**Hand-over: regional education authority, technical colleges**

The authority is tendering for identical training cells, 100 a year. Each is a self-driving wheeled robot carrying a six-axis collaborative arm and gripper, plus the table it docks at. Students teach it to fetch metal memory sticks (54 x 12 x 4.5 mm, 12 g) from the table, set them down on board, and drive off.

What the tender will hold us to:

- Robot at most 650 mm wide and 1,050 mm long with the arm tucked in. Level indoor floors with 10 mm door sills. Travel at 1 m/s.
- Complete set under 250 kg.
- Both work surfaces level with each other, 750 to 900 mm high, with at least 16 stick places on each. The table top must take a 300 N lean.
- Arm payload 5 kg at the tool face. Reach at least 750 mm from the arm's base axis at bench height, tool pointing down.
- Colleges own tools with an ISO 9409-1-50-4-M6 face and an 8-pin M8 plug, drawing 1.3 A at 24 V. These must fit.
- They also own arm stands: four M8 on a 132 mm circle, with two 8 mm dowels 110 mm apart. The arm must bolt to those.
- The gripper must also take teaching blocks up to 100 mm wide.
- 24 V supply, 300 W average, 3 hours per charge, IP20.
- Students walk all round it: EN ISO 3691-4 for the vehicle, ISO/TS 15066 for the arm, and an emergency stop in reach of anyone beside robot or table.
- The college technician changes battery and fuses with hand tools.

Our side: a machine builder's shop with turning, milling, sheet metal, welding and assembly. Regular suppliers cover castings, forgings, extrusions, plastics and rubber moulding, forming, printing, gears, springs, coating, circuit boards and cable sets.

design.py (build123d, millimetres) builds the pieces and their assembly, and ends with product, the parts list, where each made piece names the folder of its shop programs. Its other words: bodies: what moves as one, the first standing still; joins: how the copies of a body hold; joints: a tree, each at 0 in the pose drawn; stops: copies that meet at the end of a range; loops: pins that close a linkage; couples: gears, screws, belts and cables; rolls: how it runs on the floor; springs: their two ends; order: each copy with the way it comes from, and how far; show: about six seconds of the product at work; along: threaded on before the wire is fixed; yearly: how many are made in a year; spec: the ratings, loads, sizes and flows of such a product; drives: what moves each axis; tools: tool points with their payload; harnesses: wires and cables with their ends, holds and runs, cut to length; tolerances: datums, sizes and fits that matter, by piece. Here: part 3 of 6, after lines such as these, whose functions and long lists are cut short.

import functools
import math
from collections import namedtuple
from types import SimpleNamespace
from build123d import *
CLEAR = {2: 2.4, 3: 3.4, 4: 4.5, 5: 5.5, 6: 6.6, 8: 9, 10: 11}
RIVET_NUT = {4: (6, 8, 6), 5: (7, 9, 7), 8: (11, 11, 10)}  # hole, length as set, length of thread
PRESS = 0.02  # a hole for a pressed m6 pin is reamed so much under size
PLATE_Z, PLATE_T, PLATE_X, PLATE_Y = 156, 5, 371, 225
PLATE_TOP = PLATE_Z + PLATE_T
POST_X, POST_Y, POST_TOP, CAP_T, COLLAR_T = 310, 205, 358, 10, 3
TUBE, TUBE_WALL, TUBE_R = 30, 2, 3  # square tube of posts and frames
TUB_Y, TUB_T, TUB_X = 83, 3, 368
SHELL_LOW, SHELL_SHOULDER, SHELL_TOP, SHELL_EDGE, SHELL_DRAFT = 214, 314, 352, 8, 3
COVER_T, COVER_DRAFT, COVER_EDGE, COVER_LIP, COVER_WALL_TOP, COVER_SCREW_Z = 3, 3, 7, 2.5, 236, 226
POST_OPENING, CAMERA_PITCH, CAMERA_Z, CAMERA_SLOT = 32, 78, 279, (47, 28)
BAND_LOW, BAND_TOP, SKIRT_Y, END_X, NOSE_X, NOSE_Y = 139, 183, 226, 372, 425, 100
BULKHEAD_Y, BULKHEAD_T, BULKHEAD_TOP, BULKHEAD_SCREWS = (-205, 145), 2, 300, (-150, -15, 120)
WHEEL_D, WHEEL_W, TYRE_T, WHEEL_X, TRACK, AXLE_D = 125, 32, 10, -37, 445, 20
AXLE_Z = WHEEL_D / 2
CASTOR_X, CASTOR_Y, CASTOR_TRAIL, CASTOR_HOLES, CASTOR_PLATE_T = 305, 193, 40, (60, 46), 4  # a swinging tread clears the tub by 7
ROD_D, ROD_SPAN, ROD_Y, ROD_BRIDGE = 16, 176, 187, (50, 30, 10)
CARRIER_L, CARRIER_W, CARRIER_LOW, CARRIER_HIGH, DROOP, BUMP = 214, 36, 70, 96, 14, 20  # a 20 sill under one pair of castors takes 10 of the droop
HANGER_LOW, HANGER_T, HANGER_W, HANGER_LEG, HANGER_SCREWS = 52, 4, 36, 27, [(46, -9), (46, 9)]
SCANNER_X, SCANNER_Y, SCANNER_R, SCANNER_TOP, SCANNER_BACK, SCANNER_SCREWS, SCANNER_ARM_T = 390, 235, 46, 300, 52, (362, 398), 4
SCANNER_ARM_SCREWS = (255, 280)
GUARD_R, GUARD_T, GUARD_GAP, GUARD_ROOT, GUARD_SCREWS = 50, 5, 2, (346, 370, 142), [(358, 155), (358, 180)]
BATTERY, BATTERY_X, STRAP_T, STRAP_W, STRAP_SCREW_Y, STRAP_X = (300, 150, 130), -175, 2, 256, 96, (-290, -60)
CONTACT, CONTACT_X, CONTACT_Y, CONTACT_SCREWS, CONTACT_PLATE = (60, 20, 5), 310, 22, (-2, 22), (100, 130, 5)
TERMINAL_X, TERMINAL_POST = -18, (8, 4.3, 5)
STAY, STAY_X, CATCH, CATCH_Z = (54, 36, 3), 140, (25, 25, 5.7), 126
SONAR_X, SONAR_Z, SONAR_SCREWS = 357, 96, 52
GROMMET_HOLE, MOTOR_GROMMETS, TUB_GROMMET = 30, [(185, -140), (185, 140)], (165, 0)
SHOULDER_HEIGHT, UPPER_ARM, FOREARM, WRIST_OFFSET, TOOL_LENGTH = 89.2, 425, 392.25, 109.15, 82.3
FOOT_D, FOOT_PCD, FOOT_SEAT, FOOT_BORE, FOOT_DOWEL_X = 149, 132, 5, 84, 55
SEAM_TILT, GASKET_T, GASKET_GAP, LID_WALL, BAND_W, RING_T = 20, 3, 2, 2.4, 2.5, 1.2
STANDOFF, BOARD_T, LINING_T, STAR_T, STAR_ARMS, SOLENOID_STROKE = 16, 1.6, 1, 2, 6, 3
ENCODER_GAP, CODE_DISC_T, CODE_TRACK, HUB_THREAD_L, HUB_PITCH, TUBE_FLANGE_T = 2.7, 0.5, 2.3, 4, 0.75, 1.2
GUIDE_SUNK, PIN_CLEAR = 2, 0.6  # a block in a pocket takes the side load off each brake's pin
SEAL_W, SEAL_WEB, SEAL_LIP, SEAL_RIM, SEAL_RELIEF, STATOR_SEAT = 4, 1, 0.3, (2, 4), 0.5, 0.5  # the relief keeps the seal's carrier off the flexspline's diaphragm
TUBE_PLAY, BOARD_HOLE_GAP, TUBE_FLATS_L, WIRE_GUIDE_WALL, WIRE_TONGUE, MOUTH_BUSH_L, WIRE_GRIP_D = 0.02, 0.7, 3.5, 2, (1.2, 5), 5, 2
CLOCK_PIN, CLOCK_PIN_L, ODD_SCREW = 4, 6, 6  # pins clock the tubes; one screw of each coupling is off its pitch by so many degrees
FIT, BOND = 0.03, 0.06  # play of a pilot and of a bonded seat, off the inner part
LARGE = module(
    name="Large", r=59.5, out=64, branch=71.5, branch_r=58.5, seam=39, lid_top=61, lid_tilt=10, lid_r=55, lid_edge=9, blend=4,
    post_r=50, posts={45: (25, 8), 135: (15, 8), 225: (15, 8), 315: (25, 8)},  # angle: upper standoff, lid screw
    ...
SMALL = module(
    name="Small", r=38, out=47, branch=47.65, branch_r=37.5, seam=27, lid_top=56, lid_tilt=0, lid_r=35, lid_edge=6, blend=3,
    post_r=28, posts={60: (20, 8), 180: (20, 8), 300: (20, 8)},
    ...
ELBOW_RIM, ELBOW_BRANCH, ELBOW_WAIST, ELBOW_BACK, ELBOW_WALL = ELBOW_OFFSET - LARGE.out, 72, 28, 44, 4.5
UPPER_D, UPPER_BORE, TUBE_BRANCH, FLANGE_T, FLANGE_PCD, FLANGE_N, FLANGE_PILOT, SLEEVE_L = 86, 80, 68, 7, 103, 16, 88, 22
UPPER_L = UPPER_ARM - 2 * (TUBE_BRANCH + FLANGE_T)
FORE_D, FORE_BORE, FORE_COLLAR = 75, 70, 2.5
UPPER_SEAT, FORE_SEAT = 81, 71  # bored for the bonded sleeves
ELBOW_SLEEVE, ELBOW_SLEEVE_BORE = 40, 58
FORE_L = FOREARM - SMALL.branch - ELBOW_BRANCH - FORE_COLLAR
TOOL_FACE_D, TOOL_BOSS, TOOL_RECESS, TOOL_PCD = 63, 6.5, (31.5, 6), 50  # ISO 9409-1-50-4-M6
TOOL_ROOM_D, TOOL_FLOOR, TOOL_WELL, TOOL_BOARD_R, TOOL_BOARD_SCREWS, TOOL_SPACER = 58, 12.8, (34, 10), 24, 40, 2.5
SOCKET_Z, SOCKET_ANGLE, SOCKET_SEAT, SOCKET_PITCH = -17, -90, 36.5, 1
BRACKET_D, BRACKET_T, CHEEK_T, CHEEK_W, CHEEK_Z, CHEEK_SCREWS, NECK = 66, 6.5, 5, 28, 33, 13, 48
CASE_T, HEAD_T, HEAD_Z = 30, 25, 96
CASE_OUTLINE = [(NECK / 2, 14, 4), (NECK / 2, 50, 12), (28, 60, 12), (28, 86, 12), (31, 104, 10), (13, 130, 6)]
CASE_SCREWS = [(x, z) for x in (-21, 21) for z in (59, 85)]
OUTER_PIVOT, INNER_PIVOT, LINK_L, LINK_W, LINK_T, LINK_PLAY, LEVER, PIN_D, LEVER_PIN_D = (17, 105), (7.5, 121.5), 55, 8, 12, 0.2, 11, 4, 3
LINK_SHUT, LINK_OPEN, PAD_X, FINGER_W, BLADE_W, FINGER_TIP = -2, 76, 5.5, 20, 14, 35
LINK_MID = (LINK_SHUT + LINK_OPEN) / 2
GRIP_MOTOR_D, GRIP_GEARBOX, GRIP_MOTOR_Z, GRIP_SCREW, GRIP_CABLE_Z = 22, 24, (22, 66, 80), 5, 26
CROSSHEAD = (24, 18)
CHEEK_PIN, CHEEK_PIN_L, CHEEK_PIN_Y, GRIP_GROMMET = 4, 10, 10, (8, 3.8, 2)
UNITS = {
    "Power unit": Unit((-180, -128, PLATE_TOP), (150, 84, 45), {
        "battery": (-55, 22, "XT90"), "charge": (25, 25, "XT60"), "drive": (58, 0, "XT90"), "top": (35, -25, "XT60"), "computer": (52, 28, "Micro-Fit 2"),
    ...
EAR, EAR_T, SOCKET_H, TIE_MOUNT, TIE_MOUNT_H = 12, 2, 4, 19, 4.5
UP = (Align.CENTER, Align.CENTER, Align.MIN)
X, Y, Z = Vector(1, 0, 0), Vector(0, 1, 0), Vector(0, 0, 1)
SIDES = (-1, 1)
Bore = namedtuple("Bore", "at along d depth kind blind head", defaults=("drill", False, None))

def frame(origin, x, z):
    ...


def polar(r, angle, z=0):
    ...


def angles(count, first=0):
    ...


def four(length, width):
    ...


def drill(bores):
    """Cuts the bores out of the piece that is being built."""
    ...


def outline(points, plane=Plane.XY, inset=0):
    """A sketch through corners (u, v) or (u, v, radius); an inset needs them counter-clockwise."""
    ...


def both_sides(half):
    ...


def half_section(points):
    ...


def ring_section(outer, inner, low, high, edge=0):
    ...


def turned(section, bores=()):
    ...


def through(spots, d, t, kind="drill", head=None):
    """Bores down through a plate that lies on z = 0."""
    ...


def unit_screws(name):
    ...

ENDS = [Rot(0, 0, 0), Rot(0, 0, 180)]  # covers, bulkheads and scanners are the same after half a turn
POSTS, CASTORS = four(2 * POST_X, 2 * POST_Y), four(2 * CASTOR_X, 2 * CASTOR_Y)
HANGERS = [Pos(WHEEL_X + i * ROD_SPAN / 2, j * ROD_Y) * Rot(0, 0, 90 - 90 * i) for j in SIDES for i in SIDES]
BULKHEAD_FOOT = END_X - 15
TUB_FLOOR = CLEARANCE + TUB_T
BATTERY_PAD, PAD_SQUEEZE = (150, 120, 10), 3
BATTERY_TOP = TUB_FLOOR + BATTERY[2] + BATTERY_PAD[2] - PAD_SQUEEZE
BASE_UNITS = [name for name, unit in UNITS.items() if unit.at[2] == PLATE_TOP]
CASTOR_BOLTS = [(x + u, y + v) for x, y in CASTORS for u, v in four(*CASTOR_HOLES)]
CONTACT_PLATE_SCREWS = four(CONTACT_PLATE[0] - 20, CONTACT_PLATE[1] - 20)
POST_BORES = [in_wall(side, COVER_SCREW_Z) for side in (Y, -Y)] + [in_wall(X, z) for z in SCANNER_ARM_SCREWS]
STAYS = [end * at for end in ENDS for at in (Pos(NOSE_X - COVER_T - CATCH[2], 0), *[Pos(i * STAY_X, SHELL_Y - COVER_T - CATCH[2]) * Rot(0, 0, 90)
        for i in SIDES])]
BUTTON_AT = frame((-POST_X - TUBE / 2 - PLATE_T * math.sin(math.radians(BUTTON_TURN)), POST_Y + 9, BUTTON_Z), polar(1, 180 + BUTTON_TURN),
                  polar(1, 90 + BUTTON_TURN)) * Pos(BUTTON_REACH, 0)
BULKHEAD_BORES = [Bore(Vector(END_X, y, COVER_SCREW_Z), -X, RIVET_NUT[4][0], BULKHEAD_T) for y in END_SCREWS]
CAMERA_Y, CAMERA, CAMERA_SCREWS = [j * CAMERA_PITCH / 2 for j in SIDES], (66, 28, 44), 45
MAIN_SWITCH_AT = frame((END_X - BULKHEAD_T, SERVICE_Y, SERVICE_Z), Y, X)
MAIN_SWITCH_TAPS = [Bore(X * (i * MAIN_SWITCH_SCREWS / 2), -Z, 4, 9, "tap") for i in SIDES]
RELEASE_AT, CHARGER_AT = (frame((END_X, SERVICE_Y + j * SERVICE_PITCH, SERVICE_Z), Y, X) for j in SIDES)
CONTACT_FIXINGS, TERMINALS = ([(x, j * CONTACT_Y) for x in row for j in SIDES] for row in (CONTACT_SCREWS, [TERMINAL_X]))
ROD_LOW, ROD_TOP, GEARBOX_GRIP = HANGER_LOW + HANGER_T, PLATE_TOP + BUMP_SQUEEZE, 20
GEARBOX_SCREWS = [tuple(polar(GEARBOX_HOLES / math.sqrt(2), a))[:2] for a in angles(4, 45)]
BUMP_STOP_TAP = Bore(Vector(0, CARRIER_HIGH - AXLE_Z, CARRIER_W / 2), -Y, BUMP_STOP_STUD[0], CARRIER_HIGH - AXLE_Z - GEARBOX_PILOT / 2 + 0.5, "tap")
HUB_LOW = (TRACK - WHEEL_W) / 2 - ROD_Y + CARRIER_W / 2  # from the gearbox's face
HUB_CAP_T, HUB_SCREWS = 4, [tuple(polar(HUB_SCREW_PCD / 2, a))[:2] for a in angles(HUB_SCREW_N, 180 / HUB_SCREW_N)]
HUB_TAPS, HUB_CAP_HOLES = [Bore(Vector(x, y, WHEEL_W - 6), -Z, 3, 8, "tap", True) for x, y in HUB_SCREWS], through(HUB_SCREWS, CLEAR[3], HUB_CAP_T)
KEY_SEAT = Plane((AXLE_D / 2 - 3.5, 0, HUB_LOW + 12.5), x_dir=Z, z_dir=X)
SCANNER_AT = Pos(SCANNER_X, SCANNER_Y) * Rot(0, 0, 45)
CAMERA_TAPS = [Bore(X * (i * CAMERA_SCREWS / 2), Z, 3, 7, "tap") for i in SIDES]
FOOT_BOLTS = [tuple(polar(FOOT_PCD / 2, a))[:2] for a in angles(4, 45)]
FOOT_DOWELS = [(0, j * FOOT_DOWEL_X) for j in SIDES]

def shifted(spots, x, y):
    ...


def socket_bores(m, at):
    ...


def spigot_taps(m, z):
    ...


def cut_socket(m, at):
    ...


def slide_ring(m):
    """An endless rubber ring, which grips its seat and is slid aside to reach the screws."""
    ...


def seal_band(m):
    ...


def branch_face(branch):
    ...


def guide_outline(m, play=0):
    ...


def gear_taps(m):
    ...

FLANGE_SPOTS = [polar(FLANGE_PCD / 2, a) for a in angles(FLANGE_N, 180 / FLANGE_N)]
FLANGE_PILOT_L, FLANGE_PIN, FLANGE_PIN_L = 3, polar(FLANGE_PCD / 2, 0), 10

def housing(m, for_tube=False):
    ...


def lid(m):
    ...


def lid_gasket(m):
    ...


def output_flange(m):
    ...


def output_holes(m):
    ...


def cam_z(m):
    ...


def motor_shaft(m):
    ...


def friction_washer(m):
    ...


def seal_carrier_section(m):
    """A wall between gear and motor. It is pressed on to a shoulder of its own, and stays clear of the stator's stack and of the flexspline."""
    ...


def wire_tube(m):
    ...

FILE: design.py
def wire_guide_section(m):
    bore, spigot, body, eye = (m.tube_neck + FIT) / 2, m.tube_neck / 2 + BOARD_HOLE_GAP - 0.1, m.tube_neck / 2 + WIRE_GUIDE_WALL, m.eye_d / 2
    stem, top, roof = eye + WIRE_TONGUE[0], m.tongue + WIRE_TONGUE[1], m.tube_top + 0.5
    return [(bore, m.board, 0.2), (spigot, m.board), (spigot, m.board + BOARD_T), (body, m.board + BOARD_T), (body, m.tongue, 0.8), (stem, m.tongue), (stem, top, 0.2),
            (eye, top, 0.5), (eye, roof, 0.6), (bore, roof)]


def wire_guide(m):
    """It is bonded into the board while it sits on the wire tube, and so holds the output's code disc true to its sensor within 0.015 to 0.03.
    Its eye keeps the wires off the turning tube, and they are tied to its tongue."""
    with BuildPart() as piece:
        revolve(half_section(wire_guide_section(m)), Axis.Z)
        with Locations((0, 0, m.tongue)):
            Box(m.tube_neck, m.tube_neck, WIRE_TONGUE[1], align=(Align.MIN, Align.CENTER, Align.MIN), mode=Mode.SUBTRACT)
    return piece.part


def make_mouth_bush(m, d):
    """It lines the wire tube's lower mouth, where the wires bend. At the tool it is of rubber, and grips them."""
    bore, shank, rim = d / 2, m.wire_tube[1] / 2 + PRESS, m.tube_thread / 2
    with BuildPart() as piece:
        revolve(outline([(bore, -1, 0.9), (rim, -1), (rim, 0), (shank, 0), (shank, MOUTH_BUSH_L), (bore, MOUTH_BUSH_L, 0.5)], Plane.XZ), Axis.Z)
    return piece.part


def encoder_hub_section(m):
    """A nut on the motor shaft's shoulder: it closes the brake, and carries the rotor's code disc round a centring lip."""
    rim, lip, recess, top = m.encoder_d[0] / 2, (m.encoder_d[1] - FIT) / 2, m.encoder_d[2] / 2 + 0.7, m.code_seat + CODE_DISC_T
    body, under = m.star_r[0] - 0.5, m.shaft_top - 1.2
    return [(m.hub_thread / 2, m.hub_seat), (body, m.hub_seat, 0.3), (body, under), (rim, under), (rim, m.code_seat), (lip, m.code_seat), (lip, top, 0.1),
            (recess, top, 0.1), (recess, m.shaft_top), (m.hub_thread / 2, m.shaft_top)]


def spanner_holes(m):
    return [Bore(polar(m.encoder_d[0] / 2, a, m.code_seat - 1.5), polar(-1, a), 1.5, 2.5, "drill", True) for a in angles(2, 90)]


def brake_star(m):
    with BuildPart() as piece:
        with BuildSketch() as flat:
            Circle(m.star_r[0])
            with PolarLocations(m.star_r[1] - 5, STAR_ARMS, 180 / STAR_ARMS):
                RectangleRounded(10, m.star_arm, 0.5)
            Circle(m.bearing[0] / 2 + 0.15, mode=Mode.SUBTRACT)
        extrude(amount=STAR_T)
    return piece.part


def board_notches(m):
    """Angle, inner radius and width of the ways for the motor's and the brake's leads."""
    return [(m.lead_angle, m.lead_r + m.lead_out, m.lead_d + 1), (m.brake_angle, m.brake_notch, 5)]


def drive_board(m):
    with BuildPart() as piece:
        with BuildSketch():
            Circle(m.board_r)
            with Locations((m.board_flat + m.board_r, 0)):
                Rectangle(2 * m.board_r, 2 * m.board_r, mode=Mode.SUBTRACT)
            Circle(m.tube_neck / 2 + BOARD_HOLE_GAP, mode=Mode.SUBTRACT)
            for a, r, width in board_notches(m):
                with Locations(polar(r + 15, a)):
                    SlotCenterToCenter(30, width, rotation=a, mode=Mode.SUBTRACT)
            with Locations(*[polar(m.post_r, a) for a in m.posts]):
                Circle(1.6, mode=Mode.SUBTRACT)
        extrude(amount=BOARD_T)
    return piece.part


def make_flexspline(m):
    """The hat-shaped flexspline with the outer ring of the crossed roller bearing."""
    wall, low = m.pilot_d / 2 - 0.2, m.gear_seat - m.ring_l
    return turned([(wall - 0.5, cam_z(m)), (wall, cam_z(m)), (wall, m.gear_seat - 2.5), (m.spline_d / 2 + 0.05, m.gear_seat - 2.5),
                   (m.spline_d / 2 + 0.05, low), ((m.gear_d - FIT) / 2, low, 0.3),
                   ((m.gear_d - FIT) / 2, m.gear_seat, 0.4), (wall - 0.5, m.gear_seat)], [Bore(b.at, -Z, CLEAR[m.screw], m.ring_l) for b in gear_taps(m)])


def spline_taps(m):
    return [Bore(b.at, Z, m.screw, 2 * m.screw, "tap") for b in output_holes(m)]


def make_circular_spline(m):
    """The toothed ring with the inner ring of the crossed roller bearing."""
    return turned(ring_section(m.spline_d, m.pilot_d, m.gear_face, m.gear_seat - 2.6, 0.4), spline_taps(m))


def make_wave_generator(m):
    return turned(ring_section(m.pilot_d - 1.6, m.cam_bore, cam_z(m), cam_z(m) + m.cam_l, 0.5))


def make_stator(m):
    mid, deep = (m.stator_d / 2 - m.rim + m.gap_d / 2) / 2 - 0.3, (m.stator_d - m.gap_d) / 2 - m.rim - 1.6
    with BuildPart() as piece:
        revolve(half_section(ring_section(m.stator_d - BOND, m.gap_d, m.stack_low, STATOR_SEAT, 0.3)), Axis.Z)
        with Locations((0, 0, STATOR_SEAT - m.stack / 2)), PolarLocations(mid, 18, m.lead_angle):  # coils
            Box(deep, 0.15 * m.gap_d, m.stack + 2 * m.winding)
    return piece.part


def make_rotor(m):
    with BuildPart() as piece:
        revolve(half_section(ring_section(m.gap_d - 1.2, m.rotor_bore, m.stack_low, STATOR_SEAT, 0.5)), Axis.Z)
        with PolarLocations(m.gap_d / 2, 16):  # gaps between the magnets
            Box(4, 1, 3 * m.stack, mode=Mode.SUBTRACT)
    return piece.part


def raceway(m, play):
    r, width = m.inner_ring / 2 + play, m.bearing[2]
    return [(r, 0), (r, 0.32 * width), (r - 0.08 * width, 0.45 * width), (r - 0.08 * width, 0.55 * width), (r, 0.68 * width), (r, width)]


def make_inner_ring(m):
    return turned([(m.bearing[0] / 2, 0, 0.3), *raceway(m, 0), (m.bearing[0] / 2, m.bearing[2], 0.3)])


def make_outer_ring(m):
    return turned([(m.bearing[1] / 2, 0, 0.3), (m.bearing[1] / 2, m.bearing[2], 0.3), *raceway(m, 0.05)[::-1]])


def make_circlip(m):
    with BuildPart() as piece:
        with BuildSketch():
            with Locations((-0.4, 0)):
                Circle(m.clip_groove / 2 + 2.2)
            with Locations((m.clip_groove / 2 + 1.5, 0)):
                RectangleRounded(4.4, 8, 1.5)
                Rectangle(8, 1, mode=Mode.SUBTRACT)
                with GridLocations(0, 4.4, 1, 2):
                    Circle(0.8, mode=Mode.SUBTRACT)
            Circle(m.clip_groove / 2, mode=Mode.SUBTRACT)
        extrude(amount=m.clip_t)
    return piece.part


def make_motor_encoder_ring(m):
    return turned(ring_section(*m.encoder_d[:2], m.code_seat, m.code_seat + CODE_DISC_T))


def make_output_encoder_ring(m):
    return turned(ring_section(m.encoder_d[2], m.tube_neck + FIT, m.code_seat, m.code_seat + CODE_DISC_T))


def plunger_axis(m):
    return frame((0, 0, m.solenoid[2] / 2), Y, X)


def make_solenoid(m):
    with BuildPart() as piece:
        Box(*m.solenoid, align=UP)
        with BuildSketch(), Locations((2, 0)):
            SlotCenterToCenter(m.ears, 5, rotation=90)
            with GridLocations(0, m.ears, 1, 2):
                Circle(CLEAR[2] / 2, mode=Mode.SUBTRACT)
        extrude(amount=1)
        with Locations(plunger_axis(m)):
            Cylinder(m.pin_d / 2 + 0.05, m.solenoid[0], mode=Mode.SUBTRACT)
            Cylinder(m.pin_d / 2 + 1.05, 6 + SOLENOID_STROKE, mode=Mode.SUBTRACT)
    return piece.part


def make_brake_pin(m):
    tail, back, r = m.solenoid[0] / 2 + 1 - PIN_CLEAR, 3 + SOLENOID_STROKE / 2, m.pin_d / 2 - FIT
    tip = -tail - m.guide[0]
    return turned([(0, tip), (r, tip, 0.3), (r, back - 6), (r + 1, back - 6), (r + 1, back), (r, back), (r, tail), (0, tail)])


def guide_holes(m):
    d = m.guide_screw[0]
    return through([(0, j * m.guide_screws / 2) for j in SIDES], CLEAR[d], m.guide[2], head=(d + 3, 2))


def guide_bore(m):
    return [Bore(Vector(m.guide[0] / 2, 0, GUIDE_SUNK + m.solenoid[2] / 2), -X, m.pin_d, m.guide[0], "ream")]


def brake_pin_guide(m):
    """At full speed a large star strikes with 0.22 J and 3 kN, a small one with 0.05 J and 1.4 kN. That is 440 and 400 MPa in the pin, and 700 and 500 in the arm.
    The block's pocket takes the blow; the solenoid only keeps the pin from tilting, with 160 N in a wrist."""
    rim = guide_outline(m, FIT)
    with BuildPart() as piece:
        extrude(rim, m.guide[2], dir=Z)
        drill(guide_holes(m) + guide_bore(m))
    return piece.part


def make_brake_pin_guide():
    return brake_pin_guide(LARGE)


def make_small_brake_pin_guide():
    return brake_pin_guide(SMALL)


def make_large_wire_guide():
    return wire_guide(LARGE)


def make_small_wire_guide():
    return wire_guide(SMALL)


def make_base_housing():
    return housing(LARGE)


def make_upper_arm_housing():
    return housing(LARGE, for_tube=True)


def make_wrist_housing():
    return housing(SMALL)


def make_large_lid():
    return lid(LARGE)


def make_small_lid():
    return lid(SMALL)


def make_large_lid_gasket():
    return lid_gasket(LARGE)


def make_small_lid_gasket():
    return lid_gasket(SMALL)


def make_large_output_flange():
    return output_flange(LARGE)


def make_small_output_flange():
    return output_flange(SMALL)


def make_large_motor_shaft():
    return motor_shaft(LARGE)


def make_small_motor_shaft():
    return motor_shaft(SMALL)


def make_large_wire_tube():
    return wire_tube(LARGE)


def make_large_encoder_hub():
    return turned(encoder_hub_section(LARGE), spanner_holes(LARGE))


def make_large_seal_carrier():
    return turned(seal_carrier_section(LARGE))


def make_large_friction_washer():
    return friction_washer(LARGE)


def make_small_wire_tube():
    return wire_tube(SMALL)


def make_small_encoder_hub():
    return turned(encoder_hub_section(SMALL), spanner_holes(SMALL))


def make_small_seal_carrier():
    return turned(seal_carrier_section(SMALL))


def make_small_friction_washer():
    return friction_washer(SMALL)


def make_large_brake_star():
    return brake_star(LARGE)


def make_small_brake_star():
    return brake_star(SMALL)


def make_large_drive_board():
    return drive_board(LARGE)


def make_small_drive_board():
    return drive_board(SMALL)


def make_large_slide_ring():
    return slide_ring(LARGE)


def make_small_slide_ring():
    return slide_ring(SMALL)


def make_large_seal_band():
    return seal_band(LARGE)


def make_small_seal_band():
    return seal_band(SMALL)


# ================================================================ arm: foot, tubes, elbow, tool flange
def tube_section(d, bore, seat, length, sleeve):
    end = [(bore / 2, sleeve + 1), (seat / 2, sleeve + 1), (seat / 2, 0, 0.5), (d / 2, 0, 0.5)]
    return end + [(p[0], length - p[1], *p[2:]) for p in end[::-1]]


FOOT_H = SHOULDER_HEIGHT - LARGE.out
FOOT_SECTION = [(FOOT_BORE / 2, 0, 0.5), (FOOT_D / 2, 0, 0.5), (FOOT_D / 2, FOOT_SEAT + 1), (LARGE.branch_r + 1, FOOT_H - LARGE.socket),
                (LARGE.branch_r - RING_T, FOOT_H - LARGE.socket),
                (LARGE.branch_r - RING_T, FOOT_H, 0.3), (LARGE.spigot_d / 2, FOOT_H, 0.5), (LARGE.spigot_d / 2, FOOT_H - LARGE.socket),
                (FOOT_BORE / 2, FOOT_H - LARGE.socket, 0.5)]
FOOT_HOLES = through(FOOT_BOLTS, 8.5, FOOT_H - LARGE.socket, head=(15, FOOT_H - LARGE.socket - FOOT_SEAT))
FOOT_DOWEL_HOLES = [Bore(Vector(x, y), Z, 8, 7, "ream", True) for x, y in FOOT_DOWELS]
UPPER_FLANGE_SECTION = [(UPPER_BORE / 2 - 4, -FLANGE_PILOT_L, 1), ((FLANGE_PILOT - FIT) / 2, -FLANGE_PILOT_L, 0.5), ((FLANGE_PILOT - FIT) / 2, 0),
                        (LARGE.branch_r, 0, 0.3), (LARGE.branch_r, FLANGE_T, 1),
                        ((UPPER_SEAT - 2 * BOND) / 2, FLANGE_T), ((UPPER_SEAT - 2 * BOND) / 2, FLANGE_T + SLEEVE_L, 0.8),
                        (UPPER_BORE / 2 - 4, FLANGE_T + SLEEVE_L, 1)]
UPPER_FLANGE_HOLES = through([(p.X, p.Y) for p in FLANGE_SPOTS], CLEAR[4], FLANGE_T, head=(8, 4))
UPPER_FLANGE_PIN_HOLE = through([(FLANGE_PIN.X, FLANGE_PIN.Y)], CLOCK_PIN + PRESS, FLANGE_T, "ream")
UPPER_TUBE_SECTION = tube_section(UPPER_D, UPPER_BORE, UPPER_SEAT, UPPER_L, SLEEVE_L)
FORE_TUBE_SECTION = tube_section(FORE_D, FORE_BORE, FORE_SEAT, FORE_L, ELBOW_SLEEVE)
FORE_END_SECTION = [(SMALL.cavity_d / 2, -SMALL.spigot, 1), ((SMALL.spigot_d - FIT) / 2, -SMALL.spigot, 0.6), ((SMALL.spigot_d - FIT) / 2, 0),
                    (FORE_D / 2, 0, 0.3), (FORE_D / 2, FORE_COLLAR, 0.3),
                    ((FORE_SEAT - 2 * BOND) / 2, FORE_COLLAR), ((FORE_SEAT - 2 * BOND) / 2, FORE_COLLAR + SLEEVE_L, 0.8),
                    (FORE_BORE / 2 - 3, FORE_COLLAR + SLEEVE_L, 0.5), (FORE_BORE / 2 - 3, 8), (SMALL.cavity_d / 2, 1.5)]


def clock_bore(d, bore, angle, z, fit):
    """A pin through tube and sleeve sets the joints at a tube's two ends parallel while the adhesive cures, and backs the bond up."""
    return Bore(polar(d / 2, angle, z), polar(-1, angle), CLOCK_PIN + fit, (d - bore) / 2 + 0.2, "ream")


UPPER_CLOCK, FORE_CLOCK = 0, 270
UPPER_TUBE_PINS = [clock_bore(UPPER_D, UPPER_SEAT, UPPER_CLOCK, z, PRESS) for z in (SLEEVE_L / 2, UPPER_L - SLEEVE_L / 2)]
FORE_TUBE_PINS = [clock_bore(FORE_D, FORE_SEAT, FORE_CLOCK, z, PRESS) for z in (SLEEVE_L / 2, FORE_L - SLEEVE_L / 2)]
UPPER_SLEEVE_PIN = [clock_bore(UPPER_SEAT, UPPER_BORE - 8, UPPER_CLOCK, FLANGE_T + SLEEVE_L / 2, -PRESS)]
FORE_SLEEVE_PIN = [clock_bore(FORE_SEAT, FORE_BORE - 6, FORE_CLOCK, FORE_COLLAR + SLEEVE_L / 2, -PRESS)]


def make_arm_foot():
    return turned(FOOT_SECTION, FOOT_HOLES + FOOT_DOWEL_HOLES + socket_bores(LARGE, Pos(0, 0, FOOT_H)))


def make_upper_tube_flange():
    return turned(UPPER_FLANGE_SECTION, UPPER_FLANGE_HOLES + UPPER_FLANGE_PIN_HOLE + UPPER_SLEEVE_PIN)


def make_upper_arm_tube():
    return turned(UPPER_TUBE_SECTION, UPPER_TUBE_PINS)


def make_forearm_tube():
    return turned(FORE_TUBE_SECTION, FORE_TUBE_PINS)


def make_forearm_tube_end():
    return turned(FORE_END_SECTION, spigot_taps(SMALL, 0) + FORE_SLEEVE_PIN)


ELBOW_SOCKET, ELBOW_ROOT, ELBOW_END = Pos(0, 0, ELBOW_RIM), branch_face(ELBOW_BRANCH), ELBOW_BRANCH + ELBOW_SLEEVE
ELBOW_NECKS, ELBOW_SLEEVE_D, ELBOW_LEAD_IN = (LARGE.spigot_d / 2 - 3, ELBOW_SLEEVE_BORE / 2), FORE_SEAT - 2 * BOND, 0.8
ELBOW_PIN = [Bore(Vector(ELBOW_BRANCH + SLEEVE_L / 2, -FORE_SEAT / 2), Y, CLOCK_PIN - PRESS, (FORE_SEAT - ELBOW_SLEEVE_BORE) / 2 + 0.2, "ream")]


@functools.cache
def elbow_body(inset, stock=0):
    """A dome on the elbow's axis (z) with a branch along the forearm (x); with an inset, the cored room, which narrows at socket and sleeve."""
    r, top, end = LARGE.branch_r - inset, ELBOW_RIM + stock, ELBOW_END + stock
    rim = [(r, ELBOW_RIM - 22), (ELBOW_NECKS[0], ELBOW_RIM - 15), (ELBOW_NECKS[0], top)] if inset else [(r, top)]
    neck = [(ELBOW_BRANCH - 17, SMALL.branch_r - inset), (ELBOW_BRANCH - 12, ELBOW_NECKS[1]), (end, ELBOW_NECKS[1])] if inset else [(end, SMALL.branch_r)]
    whole = outline([(0, inset - ELBOW_BACK - 1, 150), *both_sides([(r - 11, inset - ELBOW_BACK + 5, 34 - inset), (r, ELBOW_WAIST - 8, 90 - inset), *rim])],
                    Plane.XZ)
    dome = split(whole, Plane.YZ, Keep.BOTTOM)
    with BuildPart() as body:
        revolve(dome, Axis.Z)
        revolve(outline([(0, 0), (0, SMALL.branch_r - inset), *neck, (end, 0)], Plane.XZ), Axis.X)
        if not inset:
            fillet(body.edges().filter_by(GeomType.BSPLINE), 4)
    return body.part


def make_elbow_casting():
    outside, room, r = elbow_body(0), elbow_body(ELBOW_WALL), ELBOW_SLEEVE_D / 2
    with BuildPart() as piece:
        add(outside)
        add(room, mode=Mode.SUBTRACT)
        cut_socket(LARGE, ELBOW_SOCKET)
        revolve(ELBOW_ROOT * half_section([(r, 0), (r + 5, 0), (r + 5, ELBOW_SLEEVE), (r - ELBOW_LEAD_IN, ELBOW_SLEEVE), (r, ELBOW_SLEEVE - ELBOW_LEAD_IN)]), Axis.X,
                mode=Mode.SUBTRACT)
        drill(ELBOW_PIN)
    return piece.part


TOOL_BACK = SMALL.out - TOOL_LENGTH  # the tool face is z = 0, the wrist lies below
TOOL_COUPLING = frame((0, 0, TOOL_BACK), X, -Z)
TOOL_SECTION = [(0, -TOOL_WELL[1]), (TOOL_WELL[0] / 2, -TOOL_WELL[1]), (TOOL_WELL[0] / 2, -TOOL_FLOOR), (TOOL_ROOM_D / 2, -TOOL_FLOOR),
                (TOOL_ROOM_D / 2, TOOL_BACK + SMALL.socket), (SMALL.spigot_d / 2, TOOL_BACK + SMALL.socket), (SMALL.spigot_d / 2, TOOL_BACK, 0.5),
                (SMALL.branch_r - RING_T, TOOL_BACK, 0.3), (SMALL.branch_r - RING_T, TOOL_BACK + SMALL.socket), (SMALL.branch_r, TOOL_BACK + SMALL.socket),
                (SMALL.branch_r, -TOOL_BOSS, 1.5),
                (TOOL_FACE_D / 2, -TOOL_BOSS), (TOOL_FACE_D / 2, 0, 0.5), (TOOL_RECESS[0] / 2, 0, 0.5), (TOOL_RECESS[0] / 2, -TOOL_RECESS[1]),
                (0, -TOOL_RECESS[1])]
TOOL_BOLTS = [polar(TOOL_PCD / 2, a) for a in angles(4, 45)]
TOOL_PIN = polar(TOOL_PCD / 2, SOCKET_ANGLE)
TOOL_FACE_BORES = [Bore(p, -Z, 6, 9, "tap", True) for p in TOOL_BOLTS] + [Bore(TOOL_PIN, -Z, 6, 6, "ream", True)]  # blind, so that the flange stays sealed
TOOL_BOARD_TAPS = [Bore(Vector(i * TOOL_BOARD_SCREWS / 2, 0, -TOOL_FLOOR), Z, 3, 7, "tap", True) for i in SIDES]
TOOL_SOCKET_BORE = Bore(polar(SMALL.branch_r, SOCKET_ANGLE, SOCKET_Z), polar(-1, SOCKET_ANGLE), 8, 9.2, "tap", False, (12, SMALL.branch_r - SOCKET_SEAT))
TOOL_SOCKET_AT = frame(polar(SOCKET_SEAT, SOCKET_ANGLE, SOCKET_Z), Z, polar(1, SOCKET_ANGLE))


def make_tool_flange():
    return turned(TOOL_SECTION, TOOL_FACE_BORES + TOOL_BOARD_TAPS + [TOOL_SOCKET_BORE] + socket_bores(SMALL, TOOL_COUPLING))


def make_tool_board():
    with BuildPart() as piece:
        with BuildSketch():
            Circle(TOOL_BOARD_R)
            with GridLocations(TOOL_BOARD_SCREWS, 0, 2, 1):
                Circle(1.6, mode=Mode.SUBTRACT)
        extrude(amount=BOARD_T)
    return piece.part


def make_tool_socket():
    return turned([(0, -6), (4, -6), (4, 0), (5.5, 0), (5.5, 2.5), (4, 2.5), (4, 8), (0, 8)])


PLUG_EXIT = Vector(0, 16, 15)


def make_gripper_plug():
    """An angled M8 plug, clamped on the gripper's cable."""
    with BuildPart() as piece:
        revolve(half_section([(4, 2.5), (5.2, 2.5), (5.2, 10), (4.5, 10), (4.5, PLUG_EXIT.Z + 5, 2), (0, PLUG_EXIT.Z + 5), (0, 8), (4, 8)]), Axis.Z)
        with Locations(Plane(Z * PLUG_EXIT.Z, z_dir=Y)):
            Cone(3.8, 2.8, PLUG_EXIT.Y, align=UP)
    return piece.part


# ================================================================ gripper
# Flat pieces are drawn in their own xy plane, which is the gripper's xz plane.
BRACKET_HOLES = through([(p.X, p.Y) for p in TOOL_BOLTS], CLEAR[6], BRACKET_T)
BRACKET_PIN_SEAT = [Bore(TOOL_PIN, Z, 3, BRACKET_T, head=(6.1, 4.5))]  # it keeps the dowel captive
CHEEK_SPOTS = shifted(four(CHEEK_SCREWS, CHEEK_SCREWS), 0, CHEEK_Z)
CHEEK_HOLES = [Bore(Vector(i * (NECK / 2 + CHEEK_T), y, z), X * -i, d, CHEEK_T) for i in SIDES
               for y, z, d in [(*spot, CLEAR[3]) for spot in CHEEK_SPOTS] + [(0, CHEEK_Z, 8)]]
CHEEK_OUTLINE = [(-CHEEK_W / 2, BRACKET_T), (CHEEK_W / 2, BRACKET_T), (CHEEK_W / 2, CHEEK_Z + CHEEK_W / 2, CHEEK_W / 2),
                 (-CHEEK_W / 2, CHEEK_Z + CHEEK_W / 2, CHEEK_W / 2)]
BRACKET_PILOT, FORK_GAP = 3, NECK + 2 * FIT
# Two dowels in one cheek set the gripper's angle; their holes are reamed together with the case. Each has a thread in its outer end, by which it is drawn to free the gripper.
CHEEK_PIN_PULL = [Bore(Vector(), Z, 2, 4.5, "tap", True)]
CHEEK_PIN_HOLES = [Bore(Vector(NECK / 2 + CHEEK_T, j * CHEEK_PIN_Y, CHEEK_Z), -X, CHEEK_PIN - PRESS, CHEEK_T, "ream") for j in SIDES]


def make_gripper_bracket():
    with BuildPart() as piece:
        pilot = (TOOL_RECESS[0] - FIT) / 2
        revolve(half_section([(0, -BRACKET_PILOT), (pilot, -BRACKET_PILOT), (pilot, 0), (BRACKET_D / 2, 0), (BRACKET_D / 2, BRACKET_T), (0, BRACKET_T)]),
                Axis.Z)
        for i in SIDES:
            extrude(outline(CHEEK_OUTLINE, Plane.YZ.offset(i * FORK_GAP / 2)), CHEEK_T - FIT, dir=X * i)
        drill(BRACKET_HOLES + BRACKET_PIN_SEAT + CHEEK_HOLES + CHEEK_PIN_HOLES)
    return piece.part


GUIDE_X = CROSSHEAD[0] / 2 + 0.05  # the case guides the crosshead, so that a load on one finger doesn't bend the screw

# The rooms in each half of the case, and their depths from the parting: motor and gearbox, crosshead, links
CASE_ROOMS = [(both_sides([(GRIP_MOTOR_D / 2 + 0.05, 18, 4), (GRIP_MOTOR_D / 2 + 0.05, GRIP_MOTOR_Z[1] - 0.05), (16, GRIP_MOTOR_Z[1] - 0.05, 3.5),
                           (16, GRIP_MOTOR_Z[2] + 0.05, 3.5)]), GRIP_GEARBOX / 2),
              (both_sides([(GUIDE_X, GRIP_MOTOR_Z[2] - 8, 3.5), (GUIDE_X, 110), (GUIDE_X + 3.5, 110, 3.5), (GUIDE_X + 3.5, 117.5, 3.5)]),
               CROSSHEAD[1] / 2 + 0.05),
              (both_sides([(40, 92, 4), (40, 140, 4)]), LINK_T / 2 + LINK_PLAY)]
PIVOTS = [(i * x, z) for i in SIDES for x, z in (OUTER_PIVOT, INNER_PIVOT)]
CASE_PIN_HOLES, COVER_PIN_HOLES = ([Bore(Vector(x, z, LINK_T / 2 + LINK_PLAY), Z, d, (HEAD_T - LINK_T) / 2 - LINK_PLAY, "ream") for x, z in PIVOTS]
                                   for d in (PIN_D - PRESS, PIN_D + FIT))
CASE_SIDE_TAPS = [Bore(Vector(i * NECK / 2, CHEEK_Z + k * CHEEK_SCREWS / 2, CHEEK_SCREWS / 2), X * -i, 3, 6.5, "tap", True) for i in SIDES for k in SIDES]
CASE_TAPS = [Bore(Vector(x, z), Z, 3, 7, "tap", True) for x, z in CASE_SCREWS]
COVER_HOLES = through(CASE_SCREWS, CLEAR[3], CASE_T / 2, head=(6, 4.5))
COVER_WALL = (CASE_T - GRIP_GEARBOX) / 2
GROMMET_SEAT = [Bore(Vector(0, GRIP_CABLE_Z, GRIP_GEARBOX / 2), Z, GRIP_GROMMET[0], COVER_WALL, head=(12, COVER_WALL - GRIP_GROMMET[2]))]
CASE_DOWEL_HOLE, COVER_DOWEL_HOLE = ([Bore(Vector(i * NECK / 2, CHEEK_Z, CHEEK_PIN_Y), X * -i, CHEEK_PIN + PRESS, CHEEK_PIN_L - CHEEK_T + 1, "ream", True)]
                                     for i in (1, -1))


def case_half(bores):
    with BuildPart() as piece:
        extrude(outline(both_sides(CASE_OUTLINE)), CASE_T / 2, dir=Z)
        with Locations((0, HEAD_Z, HEAD_T / 2)):  # the head is thinner
            Box(80, 50, CASE_T, align=(Align.CENTER, Align.MIN, Align.MIN), mode=Mode.SUBTRACT)
        for corners, depth in CASE_ROOMS:
            extrude(outline(corners), depth, dir=Z, mode=Mode.SUBTRACT)
        drill(CASE_SIDE_TAPS + bores)
    return piece.part


def make_gripper_case():
    return case_half(CASE_PIN_HOLES + CASE_TAPS + CASE_DOWEL_HOLE)


def make_gripper_cover():
    return case_half(COVER_PIN_HOLES + COVER_HOLES + GROMMET_SEAT + COVER_DOWEL_HOLE)


LEVER_END = polar(LEVER, 180 + LINK_MID)
LINK_HOLES = through([(0, 0), (0, LINK_L)], PIN_D + 0.03, LINK_T, "ream")
LEVER_HOLES = through([(LEVER_END.X, LEVER_END.Y)], LEVER_PIN_D - PRESS, LINK_T, "ream")


def make_inner_link():
    with BuildPart() as piece:
        with BuildSketch(), Locations((0, LINK_L / 2)):
            SlotCenterToCenter(LINK_L, LINK_W, rotation=90)
        extrude(amount=LINK_T)
        drill(LINK_HOLES)
    return piece.part


def make_outer_link():
    with BuildPart() as piece:
        with BuildSketch() as flat:
            with Locations((0, LINK_L / 2)):
                SlotCenterToCenter(LINK_L, LINK_W, rotation=90)
            with Locations(LEVER_END / 2):  # the lever that the crosshead pushes
                SlotCenterToCenter(LEVER, 6, rotation=LINK_MID)
            fillet([v for v in flat.vertices() if abs(abs(Vector(v).dot(polar(1, LINK_MID + 90))) - 3) < 0.01 and Vector(v).length < LINK_W / 2 + 0.5], 3.5)
        extrude(amount=LINK_T)
        drill(LINK_HOLES + LEVER_HOLES)
    return piece.part


KNUCKLE = (OUTER_PIVOT[0] - INNER_PIVOT[0], OUTER_PIVOT[1] - INNER_PIVOT[1])
FORK_END, BLADE_ROOT, PAD_T = 7.5, 11, 2
FINGER_OUTLINE = [(-4.5, -2, 4), (KNUCKLE[0] - 2.5, KNUCKLE[1] - 4.5, 4), (KNUCKLE[0] + 4.5, KNUCKLE[1] - 4.5, 4), (KNUCKLE[0] + 4.5, KNUCKLE[1] + 3, 4),
                  (2.5, BLADE_ROOT, 8),
                  (2.5, FINGER_TIP), (PAD_T - PAD_X, FINGER_TIP), (PAD_T - PAD_X, BLADE_ROOT - 1, 8), (-4.5, 4, 4)]
BLADE_OUTLINE = both_sides([(FINGER_W / 2 + 1, -30), (FINGER_W / 2 + 1, BLADE_ROOT - 2), (BLADE_W / 2, BLADE_ROOT - 2, 3.5), (BLADE_W / 2, FINGER_TIP, 6.5)])
FORK_OUTLINE = both_sides([(LINK_T / 2 + LINK_PLAY, -30), (LINK_T / 2 + LINK_PLAY, FORK_END)])
FINGER_HOLES = [Bore(Vector(x, y, FINGER_W / 2), -Z, PIN_D - PRESS, FINGER_W, "ream") for x, y in ((0, 0), KNUCKLE)]


def make_finger():
    with BuildPart() as piece:
        extrude(outline(FINGER_OUTLINE), FINGER_W / 2, both=True)
        extrude(outline(BLADE_OUTLINE, Plane.ZY), 20, both=True, mode=Mode.INTERSECT)
        extrude(outline(FORK_OUTLINE, Plane.ZY), 20, both=True, mode=Mode.SUBTRACT)
        drill(FINGER_HOLES)
    return piece.part


def pad_outside():
    with BuildPart() as body:
        extrude(outline(both_sides([(FINGER_W / 2 - 0.5, BLADE_ROOT + 2), (FINGER_W / 2 - 0.5, FINGER_TIP + 2.5, 9)])), PAD_T + 5.5, dir=Z)
        draft(body.faces().filter_by(Plane.XY, reverse=True), Plane.XY.offset(PAD_T + 5.5), -3)
    return body.part


def make_finger_pad():
    """Rubber on the gripping face, with a rim round the blade; z runs from that face to the back."""
    outside = pad_outside()
    with BuildPart() as piece:
        add(outside)
        extrude(outline(BLADE_OUTLINE, Plane.XY.offset(PAD_T)), 6, dir=Z, mode=Mode.SUBTRACT)
    return piece.part


CROSSHEAD_SLOTS = [(i * 7.3, 0) for i in SIDES]
CROSSHEAD_SLOT, CROSSHEAD_Y = (6.6, LEVER_PIN_D + 0.06), (-14, -7, 4)
CROSSHEAD_TAPS = [Bore(Y * CROSSHEAD_Y[0], Y, GRIP_SCREW, CROSSHEAD_Y[1] - CROSSHEAD_Y[0], "tap")]


def make_crosshead():
    """The lead screw's nut; the levers' pins run in the slots of its two cheeks."""
    low, fork, high = CROSSHEAD_Y
    with BuildPart() as piece:
        with Locations((0, (low + high) / 2)):
            Box(CROSSHEAD[0], high - low, CROSSHEAD[1])
        with Locations((0, high)):
            Box(CROSSHEAD[0], 2 * (high - fork), LINK_T + 2 * LINK_PLAY, mode=Mode.SUBTRACT)
        with BuildSketch(), Locations(*CROSSHEAD_SLOTS):
            SlotOverall(*CROSSHEAD_SLOT)
        extrude(amount=CROSSHEAD[1], both=True, mode=Mode.SUBTRACT)
        drill(CROSSHEAD_TAPS)
    return piece.part


GRIP_SCREW_TIP = 108


def make_gripper_motor():
    back, gearbox, front = GRIP_MOTOR_Z
    with BuildPart() as piece:
        with Locations((0, 0, back)):
            Cylinder(GRIP_MOTOR_D / 2, gearbox - back, align=UP)
        with Locations((0, 0, gearbox)):
            Box(GRIP_GEARBOX, GRIP_GEARBOX, front - gearbox, align=UP)
        drill([Bore(Z * front, -Z, 8.1, 10)])
    return piece.part


def make_gripper_screw():
    front = GRIP_MOTOR_Z[2]
    return turned([(0, front - 9.9), (4, front - 9.9), (4, front + 1), (GRIP_SCREW / 2, front + 1), (GRIP_SCREW / 2, GRIP_SCREW_TIP, 0.5), (0, GRIP_SCREW_TIP)])


# ================================================================ where each copy sits, what it moves with, and the order of assembly
PLACES, BODIES, SCREWS = {}, {"base": []}, {}
JOINS, JOINTS, STOPS, SPRINGS, COUPLES, LOOPS, DRIVES, WHEELS = [], [], [], [], [], [], [], []
HERE, FLIP, DRIVER_L = Location(), Rot(180, 0, 0), 150
STANDARD = {"Cap": "ISO4762 M", "Button": "ISO7380 M", "Countersunk": "ISO10642 M", "Tapping": "TAPPING "}


def spot(place, *p):
    return [round(v, 3) for v in (place * Pos(*p)).position]


def way(place, v):
    return [round(c, 6) for c in (place * Pos(v)).position - place.position]


def every(piece):
    return [f"{piece}-{k + 1}" for k in range(len(PLACES[piece]))]


def join(kind, copies, to):
    JOINS.extend([copy, other, kind] for copy in copies for other in to)


def joint(name, kind, on, moves, place, axis=Z, **more):
    JOINTS.append({"name": name, "type": kind, "on": on, "moves": moves, "at": spot(place, 0, 0, 0), "axis": way(place, axis), **more})


def screw_name(kind, d, length):
    """Small screws that hold plastics or are undone for service have a nylon patch; the other machine screws go in with thread lock."""
    lock = "nylon patch" if kind == "Button" and d < 5 and length > 6 or (d, length) == (3, 8) else "thread lock"
    SCREWS[piece := f"Tapping screw {d}x{length}" if kind == "Tapping" else f"{kind} screw M{d}x{length}, {lock}"] = kind, d, length
    return piece


class Bench:
    """A sub-assembly as it is built. Places and ways are given in its own frame."""

    def __init__(self, name, body, place=HERE):
        self.name, self.body, self.place, self.steps = name, body, place, []

    def copy(self, piece, at=HERE, body=None):
        PLACES.setdefault(piece, []).append(self.place * at)
        BODIES.setdefault(body or self.body, []).append(name := f"{piece}-{len(PLACES[piece])}")
        return name

    def step(self, copies, side=None, travel=60, **more):
        self.steps.append({"put": copies, **({} if side is None else {"from": way(self.place, side), "travel": travel}), **more})
        return copies

    def put(self, piece, places=HERE, side=None, travel=60, body=None, **more):
        return self.step([self.copy(piece, at, body) for at in (places if isinstance(places, list) else [places])], side, travel, **more)

    def screws(self, kind, d, length, places, body=None, travel=None):
        """Each comes in along its own axis."""
        piece, sides = screw_name(kind, d, length), {}
        for at in places:
            sides.setdefault(tuple(way(at, Z)), []).append(at)
        return [copy for side, some in sides.items() for copy in self.put(piece, some, Vector(side), travel or length + 20, body)]

    def rivet_nuts(self, hosts, bores, d=4):
        """Sets one in each of these bores that has its size, in each host."""
        sides = {}
        for host in hosts:
            piece, number = host.rsplit("-", 1)
            for b in filter(lambda b: b.d == RIVET_NUT[d][0], bores):
                at = self.place.inverse() * PLACES[piece][int(number) - 1] * Plane(b.at, z_dir=b.along).location
                sides.setdefault(tuple(way(at, -Z)), []).append(nut := self.copy(f"Rivet nut M{d}", at))
                join("crimp", [nut], [host])
        for side, nuts in sides.items():
            self.step(nuts, Vector(side), 15)

    def fit(self, other, side=None, travel=100):
        self.steps.append({"group": other.name, "steps": other.steps})
        self.step(["@" + other.name], side, travel)


cell = Bench("cell", "base")

# ---------------------------------------------------------------- base
chassis = Bench("chassis weldment", "base")  # MAG fillet welds, powder coated as one
chassis_plate = chassis.put("Chassis plate", Pos(0, 0, PLATE_Z))
join("weld", chassis.put("Battery tub", Rot(0, 0, -90), -Z), chassis_plate)
for x, y in POSTS:
    post = chassis.put("Load post", Pos(x, y) * ENDS[x < 0], Z)
    join("weld", post, chassis_plate + chassis.put("Post cap", Pos(x, y, POST_TOP - CAP_T), Z))
    rest = chassis.put("Shell rest", Pos(x, y, SHELL_TOP - COVER_T - COLLAR_T) * ENDS[y < 0], Z)
    join("weld", rest, post)
    join("rests", ["Top shell-1"], rest)
join("weld", chassis.put("Rod bridge", [at * Pos(0, 0, PLATE_TOP) for at in HANGERS], Z, 20), chassis_plate)
join("weld", chassis.put("Weld nut M8", [Pos(x, y, PLATE_TOP) for x, y in CASTOR_BOLTS], Z, 20), chassis_plate)
stays = [copy for at in STAYS for copy in chassis.put("Cover stay", at, Vector(way(at, X)))]
join("weld", stays, chassis_plate)
join("weld", chassis.put("Button tab", BUTTON_AT * Pos(0, 0, -PLATE_T), -X), ["Load post-2"])
cell.fit(chassis)
for k, (x, y) in enumerate(POSTS, 1):  # one for the skirt, and two where a scanner hangs
    cell.rivet_nuts([f"Load post-{k}"], [b for b in POST_BORES if (b.at.Y < 0) == (x * y < 0)])

for end in ENDS:
    cell.put("Scanner guard", end * Pos(0, 0, PLATE_Z - GUARD_T), -Z)
    cell.screws("Button", 8, 16, [end * Pos(x, y, PLATE_Z - GUARD_T) * FLIP for x, y in GUARD_SCREWS])
for k, (x, y) in enumerate(CASTORS, 1):
    axle = Pos(x - CASTOR_TRAIL, y, AXLE_Z) * Rot(90, 0, 0)
    cell.step([cell.copy("Castor plate", Pos(x, y)), cell.copy("Castor fork", Pos(x, y), f"castor {k}"), cell.copy("Castor wheel", axle, f"castor wheel {k}"),
               cell.copy("Castor tread", axle, f"castor wheel {k}")], -Z, 130)
    for u, v in four(*CASTOR_HOLES):  # each screw is brought in from the side, past the wheel
        cell.put(screw_name("Button", 8, 16), Pos(x + u, y + v, PLATE_Z - CASTOR_PLATE_T) * FLIP, path=[[0, 0, -17], [0, v, 0], [0, 0, -140]])
    joint(f"castor {k}", "hinge", "base", f"castor {k}", Pos(x, y, PLATE_Z - 15))
    joint(f"castor wheel {k}", "hinge", f"castor {k}", f"castor wheel {k}", axle, -Z)
    WHEELS.append([f"castor wheel {k}", f"Castor tread-{k}"])

AXLES = [frame((WHEEL_X, j * (ROD_Y - CARRIER_W / 2), AXLE_Z), X * -j, Y * j) for j in SIDES]
for j, hand, axle in zip(SIDES, ("right", "left"), AXLES):
    wheel, motor = f"{hand} wheel", f"{hand.title()} wheel gearmotor"
    unit = Bench(f"{hand} drive unit", f"{hand} carrier", axle)
    carrier = unit.put("Wheel carrier")
    rods = [axle.inverse() * Pos(WHEEL_X + i * ROD_SPAN / 2, j * ROD_Y) for i in SIDES]
    join("glue", unit.put("Guide bush", [at * Pos(0, 0, CARRIER_LOW + 0.5) for at in rods], Y, 45), carrier)  # with retaining compound
    bump_stop = unit.put("Bump stop", frame(BUMP_STOP_TAP.at, X, Y), Y, 30)
    gearmotor = unit.step([unit.copy(motor), unit.copy(motor + " shaft", body=wheel)], -Z, 80)
    unit.screws("Cap", 6, 30, [Pos(x, y, GEARBOX_GRIP) for x, y in GEARBOX_SCREWS])
    join("press", unit.put("Wheel key", KEY_SEAT.location, X, 20, wheel), gearmotor[1:])
    tyred = Bench(f"{hand} tyred hub", wheel, axle * Pos(0, 0, HUB_LOW))
    hub = tyred.put("Wheel hub")
    join("overmould", tyre := tyred.put("Tyre", in_place="poured"), hub)  # it is injected round the hub
    unit.fit(tyred, Z, 50)
    cap = Pos(0, 0, HUB_LOW + WHEEL_W - 6)
    unit.put("Hub cap", cap, Z, 20, wheel)
    unit.screws("Button", 3, 10, [cap * Pos(b.at) for b in HUB_CAP_HOLES], wheel)
    unit.screws("Button", 6, 16, [cap * Pos(0, 0, HUB_CAP_T)], wheel)
    coils = unit.put("Wheel spring", [at * Pos(0, 0, CARRIER_HIGH) for at in rods], Y, body="base")
    unit.put("Guide rod", rods, Y, 120, "base")
    cell.fit(unit, -Z, 170)
    for at in HANGERS[j + 1:j + 3]:
        hanger = cell.put("Rod hanger", at, -Z, 160)
        cell.screws("Button", 5, 10, [at * Pos(x, y, PLATE_Z - HANGER_T) * FLIP for x, y in HANGER_SCREWS])
        cell.screws("Button", 8, 16, [at * Pos(0, 0, HANGER_LOW) * FLIP, at * Pos(0, 0, PLATE_TOP + ROD_BRIDGE[2])])
    joint(f"{hand} springing", "slide", "base", unit.body, axle * rods[0] * Pos(0, 0, CARRIER_HIGH), range=[-DROOP, BUMP])
    joint(wheel, "hinge", unit.body, wheel, axle, Z * j)
    STOPS += [{"joint": f"{hand} springing", "at": -DROOP, "between": carrier + hanger},
              {"joint": f"{hand} springing", "at": BUMP, "between": bump_stop + chassis_plate}]
    SPRINGS += [{"copy": coil, "from": ["base", spot(axle * at, 0, 0, PLATE_Z)], "to": [unit.body, spot(axle * at, 0, 0, CARRIER_HIGH)]}
                for coil, at in zip(coils, rods)]
    DRIVES.append({"joint": wheel, "by": gearmotor, "rated": 12, "peak": 30, "speed": 1010, "brake": True})
    WHEELS.append([wheel] + tyre)

contacts = Bench("charging contacts", "base", Pos(CONTACT_X, 0, TUB_FLOOR))
contacts.put("Contact plate")
contacts.put("Charging contact", [Pos(0, j * CONTACT_Y, -CONTACT[2]) for j in SIDES], -Z)
contacts.screws("Button", 4, 10, [Pos(x, y, CONTACT_PLATE[2]) for x, y in CONTACT_FIXINGS])
contacts.put("Terminal post", [Pos(x, y) for x, y in TERMINALS], Z)  # it carries the current through the insulator
TERMINAL_SCREWS = contacts.screws("Button", 4, 10, [Pos(x, y, TERMINAL_POST[2]) for x, y in TERMINALS])
cell.steps += [{"group": contacts.name, "steps": contacts.steps}, {"put": ["@" + contacts.name], "path": [[0, 0, 10], [130, 0, 0]]}]
cell.screws("Button", 3, 8, [Pos(CONTACT_X + x, y, TUB_FLOOR + CONTACT_PLATE[2]) for x, y in CONTACT_PLATE_SCREWS])
SONARS = [frame((SONAR_X, j * TUB_Y, SONAR_Z), Z, Y * j) for j in SIDES]
cell.put("Ultrasonic sensor", SONARS, X, 40)
cell.screws("Button", 3, 8, [at * Pos(i * SONAR_SCREWS / 2, 0, 5) for at in SONARS for i in SIDES])
cell.put("Cable grommet", [Pos(x, y, PLATE_Z) for x, y in MOTOR_GROMMETS + [TUB_GROMMET]], Z, 20)
pack = Bench("banded battery", "base", Pos(BATTERY_X, 0))
join("glue", pack.put("Battery", Pos(0, 0, TUB_FLOOR)), pack.put("Battery foam band", Pos(0, 0, PLATE_TOP), Z))
cell.fit(pack, Z, 140)
strap = Bench("padded strap", "base", Pos(BATTERY_X, 0))
join("glue", strap.put("Battery strap", Rot(0, 0, 90)), strap.put("Foam pad", Pos(40, 0, BATTERY_TOP - BATTERY_PAD[2]), -Z))
cell.fit(strap, Z)
cell.screws("Button", 4, 8, [Pos(x, j * STRAP_SCREW_Y, PLATE_TOP + STRAP_T) for x in STRAP_X for j in SIDES])
for end in ENDS:
    wall = Bench("front bulkhead" if end is ENDS[0] else "rear bulkhead", "base", end)
    wall.rivet_nuts(wall.put("Bulkhead" if end is ENDS[0] else "Rear bulkhead"), BULKHEAD_BORES)
    if end is ENDS[0]:
        cameras = [frame((END_X, y, CAMERA_Z), Y, X) for y in CAMERA_Y]
        wall.put("Depth camera", cameras, X)
        wall.screws("Button", 3, 8, [at * Pos(b.at - Z * BULKHEAD_T) * FLIP for at in cameras for b in CAMERA_TAPS])
    else:
        wall.put("Battery switch", MAIN_SWITCH_AT, -X)
        wall.screws("Button", 4, 10, [MAIN_SWITCH_AT * Pos(b.at + Z * BULKHEAD_T) for b in MAIN_SWITCH_TAPS])
        for piece, at in (("Brake release switch", RELEASE_AT), ("Charging socket", CHARGER_AT)):
            wall.put(piece, at, X)
            wall.put("Panel nut M19", at * Pos(0, 0, -BULKHEAD_T) * FLIP, -X, 40)
    cell.fit(wall, Vector(way(end, X)), 60)
    cell.screws("Button", 4, 8, [end * Pos(BULKHEAD_FOOT, y, PLATE_TOP + BULKHEAD_T) for y in BULKHEAD_SCREWS])
    cell.put("Scanner bracket", end * Pos(0, POST_Y), Vector(way(end, X)))
    cell.screws("Button", 4, 12, [end * frame((POST_X + TUBE / 2 + SCANNER_ARM_T, POST_Y, z), Y, X) for z in SCANNER_ARM_SCREWS])
    cell.put("Safety laser scanner", end * SCANNER_AT, Vector(way(end * SCANNER_AT, X)), 120)
    cell.screws("Button", 4, 10, [end * Pos(x, POST_Y, SCANNER_TOP + SCANNER_ARM_T) for x in SCANNER_SCREWS])


def fit_units(bench, names):
    for name in names:
        bench.put(name, Pos(UNITS[name].at), Z)
    bench.screws("Button", 4, 6, [Pos(x, y, UNITS[name].at[2] + EAR_T) for name in names for x, y in unit_screws(name)])


for stay, at in zip(stays, STAYS):
    catch = cell.put("Cover catch", at * frame((0, 0, CATCH_Z), Y, X), Vector(way(at, X)), 20)
    x, y, _ = at.position
    join("glue", catch, [stay, f"Side skirt-{1 + (y > 0)}" if abs(y) > abs(x) else f"End cover-{1 + (x < 0)}"])
cell.put("Power button", BUTTON_AT, Vector(way(BUTTON_AT, Z)), 60)
cell.put("Power button nut", BUTTON_AT * Pos(0, 0, -PLATE_T) * FLIP, Vector(way(BUTTON_AT, -Z)), 40)
fit_units(cell, BASE_UNITS)
COVERS_OFF, LED_ENDS = cell.steps[-1], []
